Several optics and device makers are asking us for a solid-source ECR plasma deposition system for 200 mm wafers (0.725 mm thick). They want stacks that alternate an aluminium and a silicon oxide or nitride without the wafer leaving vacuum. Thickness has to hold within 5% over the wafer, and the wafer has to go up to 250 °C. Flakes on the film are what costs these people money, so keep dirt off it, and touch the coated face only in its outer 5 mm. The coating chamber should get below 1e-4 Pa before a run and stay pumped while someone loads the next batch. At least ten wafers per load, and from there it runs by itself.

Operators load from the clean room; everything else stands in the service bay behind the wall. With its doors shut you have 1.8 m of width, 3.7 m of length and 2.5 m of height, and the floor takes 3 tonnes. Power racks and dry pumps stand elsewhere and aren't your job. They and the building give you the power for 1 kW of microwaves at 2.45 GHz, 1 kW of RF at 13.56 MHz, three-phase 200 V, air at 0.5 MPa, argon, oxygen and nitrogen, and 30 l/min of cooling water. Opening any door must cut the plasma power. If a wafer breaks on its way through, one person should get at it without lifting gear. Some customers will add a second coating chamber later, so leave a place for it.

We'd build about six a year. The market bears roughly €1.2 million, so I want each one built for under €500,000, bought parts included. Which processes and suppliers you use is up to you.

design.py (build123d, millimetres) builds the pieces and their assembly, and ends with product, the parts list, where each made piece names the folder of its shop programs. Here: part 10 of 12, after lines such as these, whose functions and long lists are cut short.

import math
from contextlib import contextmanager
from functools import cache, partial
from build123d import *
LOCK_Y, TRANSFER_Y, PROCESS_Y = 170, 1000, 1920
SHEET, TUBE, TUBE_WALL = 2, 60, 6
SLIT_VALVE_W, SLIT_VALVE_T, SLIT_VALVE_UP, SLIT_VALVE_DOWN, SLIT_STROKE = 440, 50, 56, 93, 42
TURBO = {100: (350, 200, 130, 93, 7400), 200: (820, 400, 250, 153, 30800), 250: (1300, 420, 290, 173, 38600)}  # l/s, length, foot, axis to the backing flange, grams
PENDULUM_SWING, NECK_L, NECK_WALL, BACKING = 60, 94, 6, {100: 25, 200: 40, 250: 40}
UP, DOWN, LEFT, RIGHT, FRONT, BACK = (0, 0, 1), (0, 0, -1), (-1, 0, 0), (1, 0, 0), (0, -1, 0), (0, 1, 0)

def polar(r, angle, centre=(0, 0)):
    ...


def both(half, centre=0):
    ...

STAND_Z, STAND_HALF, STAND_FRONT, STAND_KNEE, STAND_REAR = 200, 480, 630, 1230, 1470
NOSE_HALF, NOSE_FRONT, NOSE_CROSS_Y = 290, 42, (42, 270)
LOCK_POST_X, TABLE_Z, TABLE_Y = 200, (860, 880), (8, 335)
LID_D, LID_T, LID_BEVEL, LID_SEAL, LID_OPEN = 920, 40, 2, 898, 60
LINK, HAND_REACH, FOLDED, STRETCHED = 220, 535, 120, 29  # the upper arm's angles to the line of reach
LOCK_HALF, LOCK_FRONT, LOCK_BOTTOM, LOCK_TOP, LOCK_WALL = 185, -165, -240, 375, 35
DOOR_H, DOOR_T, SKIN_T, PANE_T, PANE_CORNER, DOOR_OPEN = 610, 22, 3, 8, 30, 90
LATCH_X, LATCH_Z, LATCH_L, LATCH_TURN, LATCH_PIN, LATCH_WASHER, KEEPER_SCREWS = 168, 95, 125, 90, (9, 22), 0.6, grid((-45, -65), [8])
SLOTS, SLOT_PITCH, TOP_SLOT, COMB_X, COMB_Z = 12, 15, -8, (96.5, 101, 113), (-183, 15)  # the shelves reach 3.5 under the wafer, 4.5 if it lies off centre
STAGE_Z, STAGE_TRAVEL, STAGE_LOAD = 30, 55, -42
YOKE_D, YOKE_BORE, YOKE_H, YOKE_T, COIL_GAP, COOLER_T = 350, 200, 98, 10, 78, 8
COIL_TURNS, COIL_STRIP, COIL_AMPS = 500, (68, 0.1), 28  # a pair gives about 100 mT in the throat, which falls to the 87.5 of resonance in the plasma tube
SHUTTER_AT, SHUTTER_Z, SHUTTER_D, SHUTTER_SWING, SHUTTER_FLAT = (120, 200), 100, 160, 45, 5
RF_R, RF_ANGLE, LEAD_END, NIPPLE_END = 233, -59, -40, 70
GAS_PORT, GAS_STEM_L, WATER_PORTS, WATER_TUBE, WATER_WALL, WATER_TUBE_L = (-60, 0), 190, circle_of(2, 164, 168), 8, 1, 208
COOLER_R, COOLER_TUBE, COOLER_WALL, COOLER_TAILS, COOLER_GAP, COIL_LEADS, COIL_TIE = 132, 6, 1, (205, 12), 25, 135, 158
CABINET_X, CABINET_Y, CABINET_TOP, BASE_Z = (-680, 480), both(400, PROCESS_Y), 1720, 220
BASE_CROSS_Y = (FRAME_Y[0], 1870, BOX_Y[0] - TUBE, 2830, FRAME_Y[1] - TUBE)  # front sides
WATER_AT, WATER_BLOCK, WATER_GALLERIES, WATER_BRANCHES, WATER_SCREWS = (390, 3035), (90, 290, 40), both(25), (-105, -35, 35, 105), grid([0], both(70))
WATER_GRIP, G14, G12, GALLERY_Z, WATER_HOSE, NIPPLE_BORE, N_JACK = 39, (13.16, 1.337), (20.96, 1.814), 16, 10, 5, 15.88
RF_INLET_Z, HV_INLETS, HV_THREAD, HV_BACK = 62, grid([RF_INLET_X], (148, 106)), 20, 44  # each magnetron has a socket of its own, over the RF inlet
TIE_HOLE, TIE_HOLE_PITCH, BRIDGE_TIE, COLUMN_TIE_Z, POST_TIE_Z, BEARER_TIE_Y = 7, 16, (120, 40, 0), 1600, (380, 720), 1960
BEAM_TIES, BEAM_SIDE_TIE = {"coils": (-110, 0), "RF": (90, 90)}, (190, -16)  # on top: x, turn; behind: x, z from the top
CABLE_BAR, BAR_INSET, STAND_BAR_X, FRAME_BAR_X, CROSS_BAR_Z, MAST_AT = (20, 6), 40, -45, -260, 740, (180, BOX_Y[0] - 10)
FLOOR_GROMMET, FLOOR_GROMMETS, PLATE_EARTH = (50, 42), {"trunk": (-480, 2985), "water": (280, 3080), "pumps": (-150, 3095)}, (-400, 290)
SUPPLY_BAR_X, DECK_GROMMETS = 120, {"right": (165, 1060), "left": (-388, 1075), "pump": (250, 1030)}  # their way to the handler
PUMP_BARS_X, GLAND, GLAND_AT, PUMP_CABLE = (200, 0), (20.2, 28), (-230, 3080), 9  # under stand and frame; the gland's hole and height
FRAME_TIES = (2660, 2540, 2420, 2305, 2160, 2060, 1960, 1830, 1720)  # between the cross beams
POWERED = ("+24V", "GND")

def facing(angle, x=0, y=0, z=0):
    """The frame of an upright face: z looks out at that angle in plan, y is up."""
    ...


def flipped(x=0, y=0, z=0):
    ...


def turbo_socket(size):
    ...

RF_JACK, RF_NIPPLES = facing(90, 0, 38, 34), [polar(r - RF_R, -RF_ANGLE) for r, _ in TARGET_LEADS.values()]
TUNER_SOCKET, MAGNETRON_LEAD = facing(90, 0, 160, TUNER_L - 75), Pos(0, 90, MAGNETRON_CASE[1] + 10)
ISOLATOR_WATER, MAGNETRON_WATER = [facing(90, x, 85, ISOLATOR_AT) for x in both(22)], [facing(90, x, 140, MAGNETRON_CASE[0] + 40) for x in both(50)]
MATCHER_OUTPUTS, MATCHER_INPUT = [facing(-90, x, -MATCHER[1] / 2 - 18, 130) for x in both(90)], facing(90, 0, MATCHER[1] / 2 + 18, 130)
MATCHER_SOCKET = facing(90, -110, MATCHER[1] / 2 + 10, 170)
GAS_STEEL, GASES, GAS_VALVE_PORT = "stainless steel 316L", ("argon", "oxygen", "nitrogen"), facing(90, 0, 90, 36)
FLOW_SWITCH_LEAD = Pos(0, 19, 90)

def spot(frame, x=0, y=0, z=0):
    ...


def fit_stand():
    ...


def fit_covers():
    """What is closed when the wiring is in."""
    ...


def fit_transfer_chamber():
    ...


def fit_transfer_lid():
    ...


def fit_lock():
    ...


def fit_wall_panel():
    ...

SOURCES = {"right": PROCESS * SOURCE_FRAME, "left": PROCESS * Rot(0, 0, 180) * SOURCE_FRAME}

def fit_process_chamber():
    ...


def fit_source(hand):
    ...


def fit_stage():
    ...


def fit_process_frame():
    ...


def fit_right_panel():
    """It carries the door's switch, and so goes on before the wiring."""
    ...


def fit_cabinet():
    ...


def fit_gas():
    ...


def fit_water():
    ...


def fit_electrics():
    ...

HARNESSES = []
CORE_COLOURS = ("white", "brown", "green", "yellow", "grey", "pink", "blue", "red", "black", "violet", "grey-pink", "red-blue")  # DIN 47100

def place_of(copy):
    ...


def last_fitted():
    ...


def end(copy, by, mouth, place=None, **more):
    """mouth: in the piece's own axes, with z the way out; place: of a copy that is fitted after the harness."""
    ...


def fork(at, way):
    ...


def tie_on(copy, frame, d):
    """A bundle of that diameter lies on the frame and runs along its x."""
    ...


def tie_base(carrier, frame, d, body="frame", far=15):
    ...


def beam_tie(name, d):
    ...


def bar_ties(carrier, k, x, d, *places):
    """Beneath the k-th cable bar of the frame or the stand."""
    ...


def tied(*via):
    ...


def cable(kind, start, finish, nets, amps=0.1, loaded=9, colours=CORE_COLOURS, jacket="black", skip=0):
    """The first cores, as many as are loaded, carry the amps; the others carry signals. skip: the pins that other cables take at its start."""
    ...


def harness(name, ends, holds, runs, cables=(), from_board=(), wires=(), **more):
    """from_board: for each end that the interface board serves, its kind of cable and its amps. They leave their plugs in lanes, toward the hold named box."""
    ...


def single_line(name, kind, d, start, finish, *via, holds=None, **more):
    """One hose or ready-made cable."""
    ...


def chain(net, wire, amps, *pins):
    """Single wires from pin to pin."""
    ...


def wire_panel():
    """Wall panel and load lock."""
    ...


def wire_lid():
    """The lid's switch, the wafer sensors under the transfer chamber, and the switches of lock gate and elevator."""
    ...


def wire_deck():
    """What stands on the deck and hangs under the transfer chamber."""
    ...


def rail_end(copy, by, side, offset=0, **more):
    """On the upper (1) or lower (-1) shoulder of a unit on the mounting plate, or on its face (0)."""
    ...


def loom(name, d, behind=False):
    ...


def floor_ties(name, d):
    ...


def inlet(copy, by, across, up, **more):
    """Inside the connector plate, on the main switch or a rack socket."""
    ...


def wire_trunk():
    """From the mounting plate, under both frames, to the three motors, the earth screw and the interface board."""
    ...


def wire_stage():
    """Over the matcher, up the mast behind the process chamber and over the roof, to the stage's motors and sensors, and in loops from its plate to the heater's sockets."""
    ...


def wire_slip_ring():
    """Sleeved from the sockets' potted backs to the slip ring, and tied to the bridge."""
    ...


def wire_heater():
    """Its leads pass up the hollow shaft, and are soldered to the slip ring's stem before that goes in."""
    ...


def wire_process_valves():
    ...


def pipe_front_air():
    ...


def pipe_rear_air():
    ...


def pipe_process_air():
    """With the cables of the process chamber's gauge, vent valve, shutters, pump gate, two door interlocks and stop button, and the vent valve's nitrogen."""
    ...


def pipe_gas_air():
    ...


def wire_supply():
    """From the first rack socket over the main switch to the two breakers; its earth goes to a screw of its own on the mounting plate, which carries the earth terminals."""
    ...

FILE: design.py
def wire_mains():
    """Under the lower rail. The first breaker serves the 24 V supply and the lifts, the second the heater; the contactor cuts lifts and heater."""
    ends = {**{f"breaker {k}": rail_end(f"Circuit breaker-{k}", "ferrule", -1, pitch=18) for k in (1, 2)}, **{f"drive {k}": rail_end(f"Lift drive-{k}", "ferrule", -1, pitch=8) for k in (1, 2)},
            "contactor in": rail_end("Contactor-1", "ferrule", 1, pitch=12), "contactor out": rail_end("Contactor-1", "ferrule", -1, pitch=12),
            "relay": rail_end("Heater relay-1", "ferrule", -1, pitch=10),
            "supply": rail_end("Power supply-1", "ferrule", -1, -25, pitch=8), "terminals": rail_end("Terminal strip-1", "ferrule", -1, 10, pitch=6)}
    ties = loom("mains", 11)
    runs = [list(ties), ["breaker 1", "mains 130"], ["breaker 2", (172, 2928, 285), "mains 130"],
            ["contactor in", (105, 2975, 455), (128, 3010, 380), (100, 2975, 275), "mains 130"],
            ["supply", (55, 2930, 258), "mains 130"], ["contactor out", "mains -40"], ["relay", "mains -40"], *([name, "mains -205"] for name in ("drive 1", "drive 2", "terminals"))]
    live, earth = "1.5 mm2 black", "1.5 mm2 green-yellow"
    wires = [*chain("L1_A", live, 3, "supply.1", "breaker 1.1", "contactor in.1"), *chain("L2_A", live, 3, "supply.2", "breaker 1.2", "drive 1.2", "drive 2.2"),
             *chain("LIFTS", live, 1, "contactor out.1", "drive 1.1", "drive 2.1"), *chain("L2_B", live, 7.5, "breaker 2.1", "contactor in.2"),
             *chain("L3_B", live, 7.5, "breaker 2.2", "contactor in.3"),
             *chain("HEATER_ON", live, 7.5, "contactor out.2", "relay.1"), *chain("HEATER_1", live, 7.5, "relay.2", "terminals.1"), *chain("HEATER_2", live, 7.5, "contactor out.3", "terminals.2"),
             *(["PE", f"terminals.{k}", f"{name}.3", earth, 0] for k, name in enumerate(("drive 1", "drive 2"), 3))]
    harness("Mains", ends, ties, runs, wires=wires)
    ends = {"supply": rail_end("Power supply-1", "ferrule", 0, 20, pitch=8, row=UP), "terminals": rail_end("Terminal strip-1", "ferrule", 0, -40, pitch=8, row=UP)}
    wires = chain("+24V", "4 mm2 red", 20, "supply.1", "terminals.1") + chain("GND", "4 mm2 blue", 20, "supply.2", "terminals.2") + chain("PE", "4 mm2 green-yellow", 0, "supply.3", "terminals.3")
    harness("Low voltage", ends, {}, [["supply", (-70, 3080, 345), (-200, 3050, 345), "terminals"]], wires=wires)


def wire_control():
    """Along the plate's top: 24 V, the drives' bus and safe stop, the racks' signals and the gas panel."""
    servos, lifts = [f"servo {k}" for k in (1, 2, 3)], ["lift 1", "lift 2"]
    ends = {"terminals": rail_end("Terminal strip-1", "ferrule", 1, 56, pitch=6), "controller": rail_end("Controller-1", "pluggable 3.81 8", 1, 30, keyed="coding pins"),
            "gas": rail_end("Controller-1", "pluggable 3.81 14", 1, 5),
            "safety": rail_end("Safety relay-1", "pluggable 3.81 6", 1, 6), "limiter": rail_end("Heat limiter-1", "pluggable 3.81 4", 1), "rack": inlet("Rack socket-2", "ferrule", 0, 0, pitch=5),
            "contactor": rail_end("Contactor-1", "ferrule", 0, pitch=12), "relay": rail_end("Heater relay-1", "ferrule", 0, pitch=6), "pressure": end("Pressure switch-1", "lead", Pos(0, 0, 72)),
            **{name: rail_end(f"Servo drive-{name[-1]}", "pluggable 5.08 5", 1, keyed="by length and a label") for name in servos},
            **{name: rail_end(f"Lift drive-{name[-1]}", "pluggable 3.81 2", 0, keyed="by length and a label") for name in lifts},
            **{gas: end(f"Flow controller-{k}", "D-sub 9", facing(90, 0, 118) * Rot(0, 0, 90), keyed="by length and a label") for k, gas in enumerate(GASES, 1)}}
    ties = loom("control", 21)
    holds = {**ties, "lower rail": fork((-10, 3075, 490), DOWN), "gas panel": fork((-690, 3050, 570), DOWN)}
    runs = [tied(*ties), tied("terminals", (-335, 2965, 490), (-340, 2930, 680), "control -270"), ["limiter", (-295, 2945, 715), "control -270"],
            *([name, "control -10"] for name in ("controller", "gas", "safety", "servo 1")), ["servo 2", "control -270"], ["servo 3", "control -270"],
            ["rack", (-385, 3115, 390), (-500, 3010, 600), (-540, 2935, 710), "control -470"],
            tied("control -10", (35, 2975, 735), (15, 3050, 660), "lower rail"), *(["lower rail", name] for name in ("contactor", "relay", *lifts)),
            tied("control -470", (-620, 2970, 700), "gas panel"), *(["gas panel", gas] for gas in GASES), ["gas panel", (-810, 3000, 440), (-890, 2978, 330), "pressure"]]
    signal, wires = "0.5 mm2 white", []
    for k, name in enumerate((*servos, "controller", "safety", "limiter")):
        size, amps = ("1.5 mm2", 5) if name in servos else ("0.5 mm2", 1)
        wires += chain("+24V", f"{size} red", amps, f"terminals.{2 * k + 1}", f"{name}.1") + chain("GND", f"{size} blue", amps, f"terminals.{2 * k + 2}", f"{name}.2")
    for k, (net, colour) in enumerate((("DRIVES_A", "green"), ("DRIVES_B", "yellow"))):
        wires += chain(net, f"0.25 mm2 {colour}", 0.1, *(f"{name}.{k + 3}" for name in (*servos[::-1], "controller")), *(f"{name}.{k + 1}" for name in lifts))
    wires += [*chain("TORQUE_ON", signal, 0.1, "safety.3", *(f"{name}.5" for name in servos)), *chain("SAFE", signal, 0.2, "safety.4", "limiter.3"),
              *chain("CONTACTOR_ON", signal, 0.2, "limiter.4", "contactor.1"),
              *chain("HEAT", signal, 0.1, "controller.5", "relay.1"), *chain("GND", "0.5 mm2 blue", 0.3, "safety.2", "contactor.2", "relay.2"),
              *chain("WATER_RUNS", signal, 0.1, "controller.6", "safety.5"), *chain("RACKS_ON", signal, 0.1, "safety.6", "rack.3"), *chain("GND", "0.5 mm2 blue", 0.1, "terminals.10", "rack.4")]
    cables = [cable("2x0.25 screened cable", "controller", "rack", ("RACK_A", "RACK_B"), skip=6), cable("2x0.25 cable", "gas", "pressure", ("+24V", "GAS_PRESSURE"), skip=12),
              *(cable("4x0.25 screened cable", "gas", gas, (*POWERED, f"{gas.upper()}_SET", f"{gas.upper()}_FLOW"), 0.2, 2, skip=4 * k) for k, gas in enumerate(GASES))]
    harness("Control", ends, holds, runs, cables, wires=wires)


def wire_flow_switches():
    lines = range(1, len(WATER_BRANCHES) + 1)
    ends = {"inputs": rail_end("Controller-1", "pluggable 3.81 8", 1, -45, keyed="coding pins"), **{f"flow {k}": end(f"Flow switch-{k}", "lead", FLOW_SWITCH_LEAD) for k in lines}}
    runs = [tied("inputs", "flow 220", (390, 2985, 700), "manifold"), *(["manifold", (430, WATER_AT[1] + y + 19, 420), f"flow {k}"] for k, y in zip(lines, WATER_BRANCHES))]
    harness("Flow switches", ends, {**loom("flow", 9), "manifold": fork((455, 3050, 540), DOWN)}, runs,
            [cable("2x0.25 cable", "inputs", f"flow {k}", ("+24V", f"FLOW_{k}"), skip=2 * k - 2) for k in lines])


def wire_coils():
    """Along the floor's left side to the middle of the frame, and up into the four yokes' slots."""
    ends, wires = {"socket": inlet("Rack socket-3", "ferrule", 0, 0, pitch=7, row=UP)}, []
    holds = {**floor_ties("coils", 21), "beam": beam_tie("coils", 21)}
    runs = [tied("socket", (-385, 3095, 290), (-500, 3065, 240), "coils rear", "coils middle", "coils front", (-470, 2200, 238), (-360, 1950, 238), "beam")]
    for k, name in enumerate(("right upper", "right lower", "left upper", "left lower")):
        mouth = facing(COIL_LEADS, *polar(YOKE_D / 2 - YOKE_T - 1, COIL_LEADS), 45)
        ends[name] = end(f"Magnet coil-{k + 1}", "solder", mouth, pitch=16)
        down, yoke = 1 if k % 2 else -1, f"Coil yoke-{k + 1}"
        seat = place_of(yoke) * facing(COIL_TIE, *polar(YOKE_D / 2, COIL_TIE), 55 + 12 * down) * Rot(0, 0, 50 * down)
        holds[f"{name} yoke"] = tie_base(yoke, seat, 13, f"{name.split()[0]} coil tilt", 8)
        x, y, z = spot(seat, 60, 15 * down, 15)
        runs += [["beam", (-15, 1902, 285), (x / 5, PROCESS_Y + (y - PROCESS_Y) / 3, 420), (x, y, z), f"{name} yoke"], [f"{name} yoke", name]]
        wires += [[f"{name.upper().replace(' ', '_')}_{pole}", f"socket.{2 * k + pin}", f"{name}.{pin}", f"10 mm2 flex {colour}", COIL_AMPS]
                  for pin, pole, colour in ((1, "PLUS", "red"), (2, "MINUS", "black"))]
    harness("Coils", ends, holds, runs, wires=wires)


def wire_microwaves():
    """Behind the plate to both magnetron heads, their tuners and the matcher."""
    ties = loom("microwave", 18, True)
    ends = {"matcher control": inlet("Rack socket-4", "mould", 0, 15), "matcher": end("Matcher-1", "M12 8", MATCHER_SOCKET)}
    runs = [tied("gather", (-547, 2985, 425), (-545, 2905, 440), *ties), ["matcher control", "gather"], ["microwave -200", (-125, 2865, 415), "matcher"]]
    cables = [cable("6x0.25 screened cable", "matcher control", "matcher", [f"MATCHER_{net}" for net in ("24V", "0V", "A", "B", "TARGET", "TARGET_SET")], 1.7, 2)]
    for k, (hand, side, last) in enumerate((("right", 1, "microwave 190"), ("left", -1, "microwave -480")), 1):
        ends |= {f"{hand} supply": end(f"High voltage socket-{k}", "mould", flipped(z=-HV_BACK)), f"{hand} control": inlet("Rack socket-4", "mould", 8 * side, -15),
                 f"{hand} head": end(f"Magnetron head-{k}", "lead", MAGNETRON_LEAD), f"{hand} tuner": end(f"Tuner-{k}", "M12 4", TUNER_SOCKET, exit=(-side, 0, 0), row=BACK)}
        runs += [[f"{hand} supply", "gather"], [f"{hand} control", "gather"], [last, f"{hand} head"],
                 [last, (side * 310 - 60, 2865, 385), (side * 220, 2825, 290), f"tuner {hand} 2680", f"tuner {hand} 2460", (side * 220, 2360, 300), (side * 245, 2305, 480), f"{hand} tuner"]]
        cables += [{"kind": "high-voltage cable 6 kV with filament and earth cores, red", "d": 9, "from": f"{hand} supply", "to": f"{hand} head", "amps": 0.4},
                   cable("4x0.25 screened cable", f"{hand} control", f"{hand} tuner", [f"{hand.upper()}_TUNER_{net}" for net in ("24V", "0V", "A", "B")], 1.7, 2)]
    harness("Microwaves", ends, {"gather": fork((-525, 3055, 378), (-0.3, -0.8, 0.5)), **ties, **floor_ties("tuner", 5.2)}, runs, cables)


def pump_cable(chamber, size, across, up, row):
    """The two ends and the cable of a turbo pump. across, up: its place on the rack socket; row: of the pins in its angled plug."""
    ends = {f"{chamber} supply": inlet("Rack socket-5", "mould", across, up),
            f"{chamber} pump": end(f"Turbo pump {TURBO[size][0]}-1", "M23 8", turbo_socket(size), exit=DOWN, row=row, fitted_in_place=True)}
    nets = [f"{chamber.upper()}_PUMP_{net}" for net in ("U", "V", "W", "5V", "0V", "SPEED", "HEAT")]
    return ends, cable("8x0.75 screened cable", *ends, [*nets, "PE"], size / 50, 3, (*CORE_COLOURS[:7], "green-yellow"), "grey")

def wire_handler_pumps():
    """Through the service box's floor and under both frames, on bars of their own."""
    (lock_ends, lock), (transfer_ends, transfer) = pump_cable("lock", 100, -6, -15, RIGHT), pump_cable("transfer", 200, 6, -15, RIGHT)
    (stand_x, frame_x), (x, y) = PUMP_BARS_X, FLOOR_GROMMETS["pumps"]
    frame = bar_ties("frame", 5, frame_x, 2 * PUMP_CABLE, 2790, *FRAME_TIES)
    rear, front = bar_ties("stand", 3, stand_x, 2 * PUMP_CABLE, 1370, 1240), bar_ties("stand", 3, stand_x, PUMP_CABLE, 1100, 1010, 880, 740, 600, 500, 400)
    post = {f"post {z}": tie_on("Lock post-4", facing(-90, LOCK_POST_X, NOSE_CROSS_Y[1], z) * Rot(0, 0, 90), PUMP_CABLE) for z in POST_TIE_Z}
    holds = {"drop": fork((x, y, 245), DOWN), **frame, **rear, **front, **post, "chamber": tie_base("Lock chamber-1", facing(0, LOCK_HALF, 235, 1040) * Rot(0, 0, 90), PUMP_CABLE)}
    runs = [["lock supply", "drop"], ["transfer supply", "drop"],
            tied("drop", (x + 5, y - 12, 175), (-100, 3000, 130), (-20, 2890, 140), *frame, (20, 1600, 125), (100, 1520, 95), (185, 1450, 115), *rear),
            ["stand 1240", (225, 1130, 120), (247, 1045, 160), (*DECK_GROMMETS["pump"], STAND_Z), (240, 1028, 330), "transfer pump"],
            ["stand 1240", *front, (stand_x, 300, 118), (stand_x, 240, 170), (stand_x, 250, 280), *post, (235, 245, 870), "chamber", (250, 232, 1130), (440, 290, 1180), "lock pump"]]
    harness("Pumps", lock_ends | transfer_ends, holds, runs, [lock, transfer])


def wire_process_pump(gland):
    """Up through the service box's lid, before the box is closed behind."""
    ends, lead = pump_cable("process", 250, 0, 15, BACK)
    holds = {"gland": {"by": gland, "at": spot(place_of(gland), z=GLAND[1] - 6), "along": UP}}
    harness("Process pump", ends, holds, [["process supply", (-152, 3120, 400), (-215, 3085, 660), "gland", (-225, 2975, 1000), "process pump"]], [lead], after=gland)


def wire_rf():
    """RG-393, with N plugs."""
    coax, ties = ("coax 50 ohm with N plugs", 9.9), loom("coax", 9.9, True)
    ends = end("Coax bulkhead-1", "mould", flipped(z=-24)), end("Matcher-1", "mould", MATCHER_INPUT)
    single_line("RF feed", *coax, *ends, (-565, 3020, 310), (-555, 2915, 320), *ties, (-40, 2855, 340), holds=ties)
    left, right = (end("Matcher-1", "mould", jack) for jack in MATCHER_OUTPUTS)
    single_line("Left RF", *coax, left, end("Power feedthrough-2", "mould", RF_JACK), (-95, 2225, 420), (-150, 2215, 640), (-255, 2245, 860))
    single_line("Right RF", *coax, right, end("Power feedthrough-1", "mould", RF_JACK), (90, 2130, 290), "beam", (115, 1720, 290), (200, 1605, 560), (268, 1595, 860),
         holds={"beam": beam_tie("RF", 9.9)})


WATER = f"PU hose {WATER_HOSE}x6.5, black", WATER_HOSE


def water_line(line):
    """Supply and return at the manifold."""
    return end(f"Water fitting-{line}", "fitting", Pos(0, 0, 24)), end(f"Flow switch-{line}", "fitting", Pos(0, 0, 98))


def hoses(*names):
    return [{"kind": WATER[0], "d": WATER_HOSE, "from": f"{name} port", "to": name} for name in names]


def pipe_microwave_water():
    """A line for each side: through the isolator's load, then the magnetron."""
    (right_in, right_out), (left_in, left_out) = [[end(f"Magnetron head-{k}", "fitting", ports[1]) for ports in (ISOLATOR_WATER, MAGNETRON_WATER)] for k in (1, 2)]
    for k, (hand, x) in enumerate((("Right", 400), ("Left", -320)), 1):
        single_line(f"{hand} head water", *WATER, *(end(f"Magnetron head-{k}", "fitting", ports[0]) for ports in (ISOLATOR_WATER, MAGNETRON_WATER)), (x, 2540, 560))
    supply, back = water_line(1)
    single_line("Right isolator water", *WATER, supply, right_in, (362, 2905, 530), (348, 2700, 620), (338, 2490, 560))
    single_line("Right head return", *WATER, back, right_out, (405, 2890, 520), (325, 2690, 565))
    ends = dict(zip(("supply port", "return port", "supply", "return"), (*water_line(2), left_in, left_out)))
    ties = loom("water", 20, True)
    runs = [["supply port", (360, 2950, 560), (320, 2895, 672), "water 220"], ["return port", (400, 2935, 590), (335, 2885, 685), "water 220"], list(ties),
            ["water -190", (-340, 2820, 680), (-382, 2500, 600), "supply"], ["water -190", (-350, 2840, 660), (-405, 2670, 580), "return"]]
    harness("Left microwave water", ends, ties, runs, hoses("supply", "return"))


def pipe_source_water():
    """A line for each source, under the floor: through both coil coolers and the jacket, and last the target, which the long hoses keep off earth."""
    ties = bar_ties("frame", 3, -FRAME_BAR_X, 24, 2760, *FRAME_TIES[:5])
    holds = {"drop": fork(spot(Pos(*FLOOR_GROMMETS["water"]), 7, 0, 300), DOWN), **ties,
             "rise": tie_on("Base cross beam-2", facing(90, BEAM_SIDE_TIE[0], BASE_CROSS_Y[1] + TUBE, BASE_Z + BEAM_SIDE_TIE[1]) * Rot(0, 0, 90), 24)}
    ends, runs = {}, [tied("drop", (285, 3068, 180), (265, 2950, 118), *ties, (238, 2055, 110), (202, 1972, 125), "rise")]
    ways = {"right": ([(170, 2030, 380), (110, 2150, 540)], [(225, 1880, 380), (335, 1690, 460), (405, 1660, 610)]),
            "left": ([(140, 1850, 400), (-25, 1690, 540)], [(150, 2020, 350), (50, 2140, 450), (-230, 2180, 580), (-385, 2195, 645)])}
    for k, (hand, frame) in enumerate(SOURCES.items()):
        upper, lower = ([end(f"Cooler tube-{2 * k + cup}", "fitting", facing(0, COOLER_TAILS[0], y, COOLER_T - COOLER_TUBE / 2)) for y in both(COOLER_TAILS[1])] for cup in (1, 2))
        jacket = [end(f"Jacket tube-{2 * k + n}", "fitting", Pos(0, 0, WATER_TUBE_L)) for n in (1, 2)]
        target = [end(f"Power feedthrough-{k + 1}", "fitting", Pos(*p, NIPPLE_END)) for p in RF_NIPPLES]
        ends |= dict(zip((f"{hand} supply port", f"{hand} return port", f"{hand} supply", f"{hand} return"), (*water_line(k + 3), upper[0], target[1])))
        y = WATER_AT[1] + WATER_BRANCHES[k + 2]
        runs += [[f"{hand} supply port", (325, (y + FLOOR_GROMMETS["water"][1]) / 2, 375), "drop"], [f"{hand} return port", (350, (y + FLOOR_GROMMETS["water"][1]) / 2, 450), "drop"],
                 ["rise", *ways[hand][0], spot(frame, -190, 215, -140), f"{hand} supply"], ["rise", *ways[hand][1], spot(frame, 130, -225, -250), f"{hand} return"]]
        for name, start, finish, via in (("cooler", upper[1], lower[1], [(-215, 140, -120), (-225, 0, -167), (-215, -140, -214)]),
                                         ("jacket", lower[0], jacket[0], [(-185, -215, -260), (-195, -150, -360), (-120, 10, -400)]),
                                         ("target", jacket[1], target[0], [(76, -70, -400), (88, -160, -370), (110, -192, -250)])):
            single_line(f"{hand.capitalize()} {name} water", *WATER, start, finish, *(spot(frame, *point) for point in via))
    harness("Source water", ends, holds, runs, hoses(*(f"{hand} {way}" for hand in SOURCES for way in ("supply", "return"))))


def fit_wiring():
    for lay in (wire_trunk, wire_deck, wire_lid, wire_panel, wire_stage, wire_slip_ring, wire_heater, wire_process_valves, pipe_front_air, pipe_rear_air, pipe_process_air, pipe_gas_air,
                wire_supply, wire_mains, wire_control, wire_flow_switches, wire_coils, wire_microwaves, wire_handler_pumps, wire_rf, pipe_microwave_water, pipe_source_water):
        lay()
    for laid in HARNESSES:
        laid.setdefault("after", last_fitted())


fit_stand()
fit_process_frame()
fit_transfer_chamber()
fit_process_chamber()
for source in SOURCES:
    fit_source(source)
fit_gas()
fit_water()
fit_electrics()
fit_stage()
fit_transfer_lid()
fit_lock()
fit_wall_panel()
fit_right_panel()
fit_wiring()
fit_covers()
fit_cabinet()

INTO_LOCK = FOLDED - math.degrees(math.acos((TRANSFER_Y - LOCK_Y - HAND_REACH) / 2 / LINK))
PUMP_GATES = [f"{chamber} pump gate" for chamber in ("lock", "transfer", "process")]
SHOW = [
    {"move": {"process gate": SLIT_STROKE, "stage lift": STAGE_LOAD, **dict.fromkeys(PUMP_GATES, PENDULUM_SWING)}, "seconds": 0.5},
    {"move": {"robot reach": FOLDED - STRETCHED}, "seconds": 0.5},
    {"move": {"robot reach": 0}, "seconds": 0.4},
    {"move": {"process gate": 0, "stage lift": 0, "left shutter": SHUTTER_SWING}, "seconds": 0.5},
    {"light": True, "move": {"stage spin": 360, "robot turn": 180}, "seconds": 0.7, "steady": True},
    {"move": {"stage spin": 720, "left shutter": 0, "right shutter": SHUTTER_SWING, "lock gate": SLIT_STROKE, "elevator": (SLOTS - 1) * SLOT_PITCH}, "seconds": 0.7, "steady": True},
    {"light": False, "move": {"robot reach": INTO_LOCK, "right shutter": 0}, "seconds": 0.5},
    {"move": {"robot reach": 0}, "seconds": 0.4},
    {"move": {"lock gate": 0, "left latch": LATCH_TURN, "right latch": LATCH_TURN, **dict.fromkeys(PUMP_GATES, 0)}, "seconds": 0.4},
    {"move": {"lock door": DOOR_OPEN, "transfer lid": LID_OPEN}, "seconds": 0.8},
    {"move": {"robot turn": 0, "elevator": 0}, "seconds": 1},
]
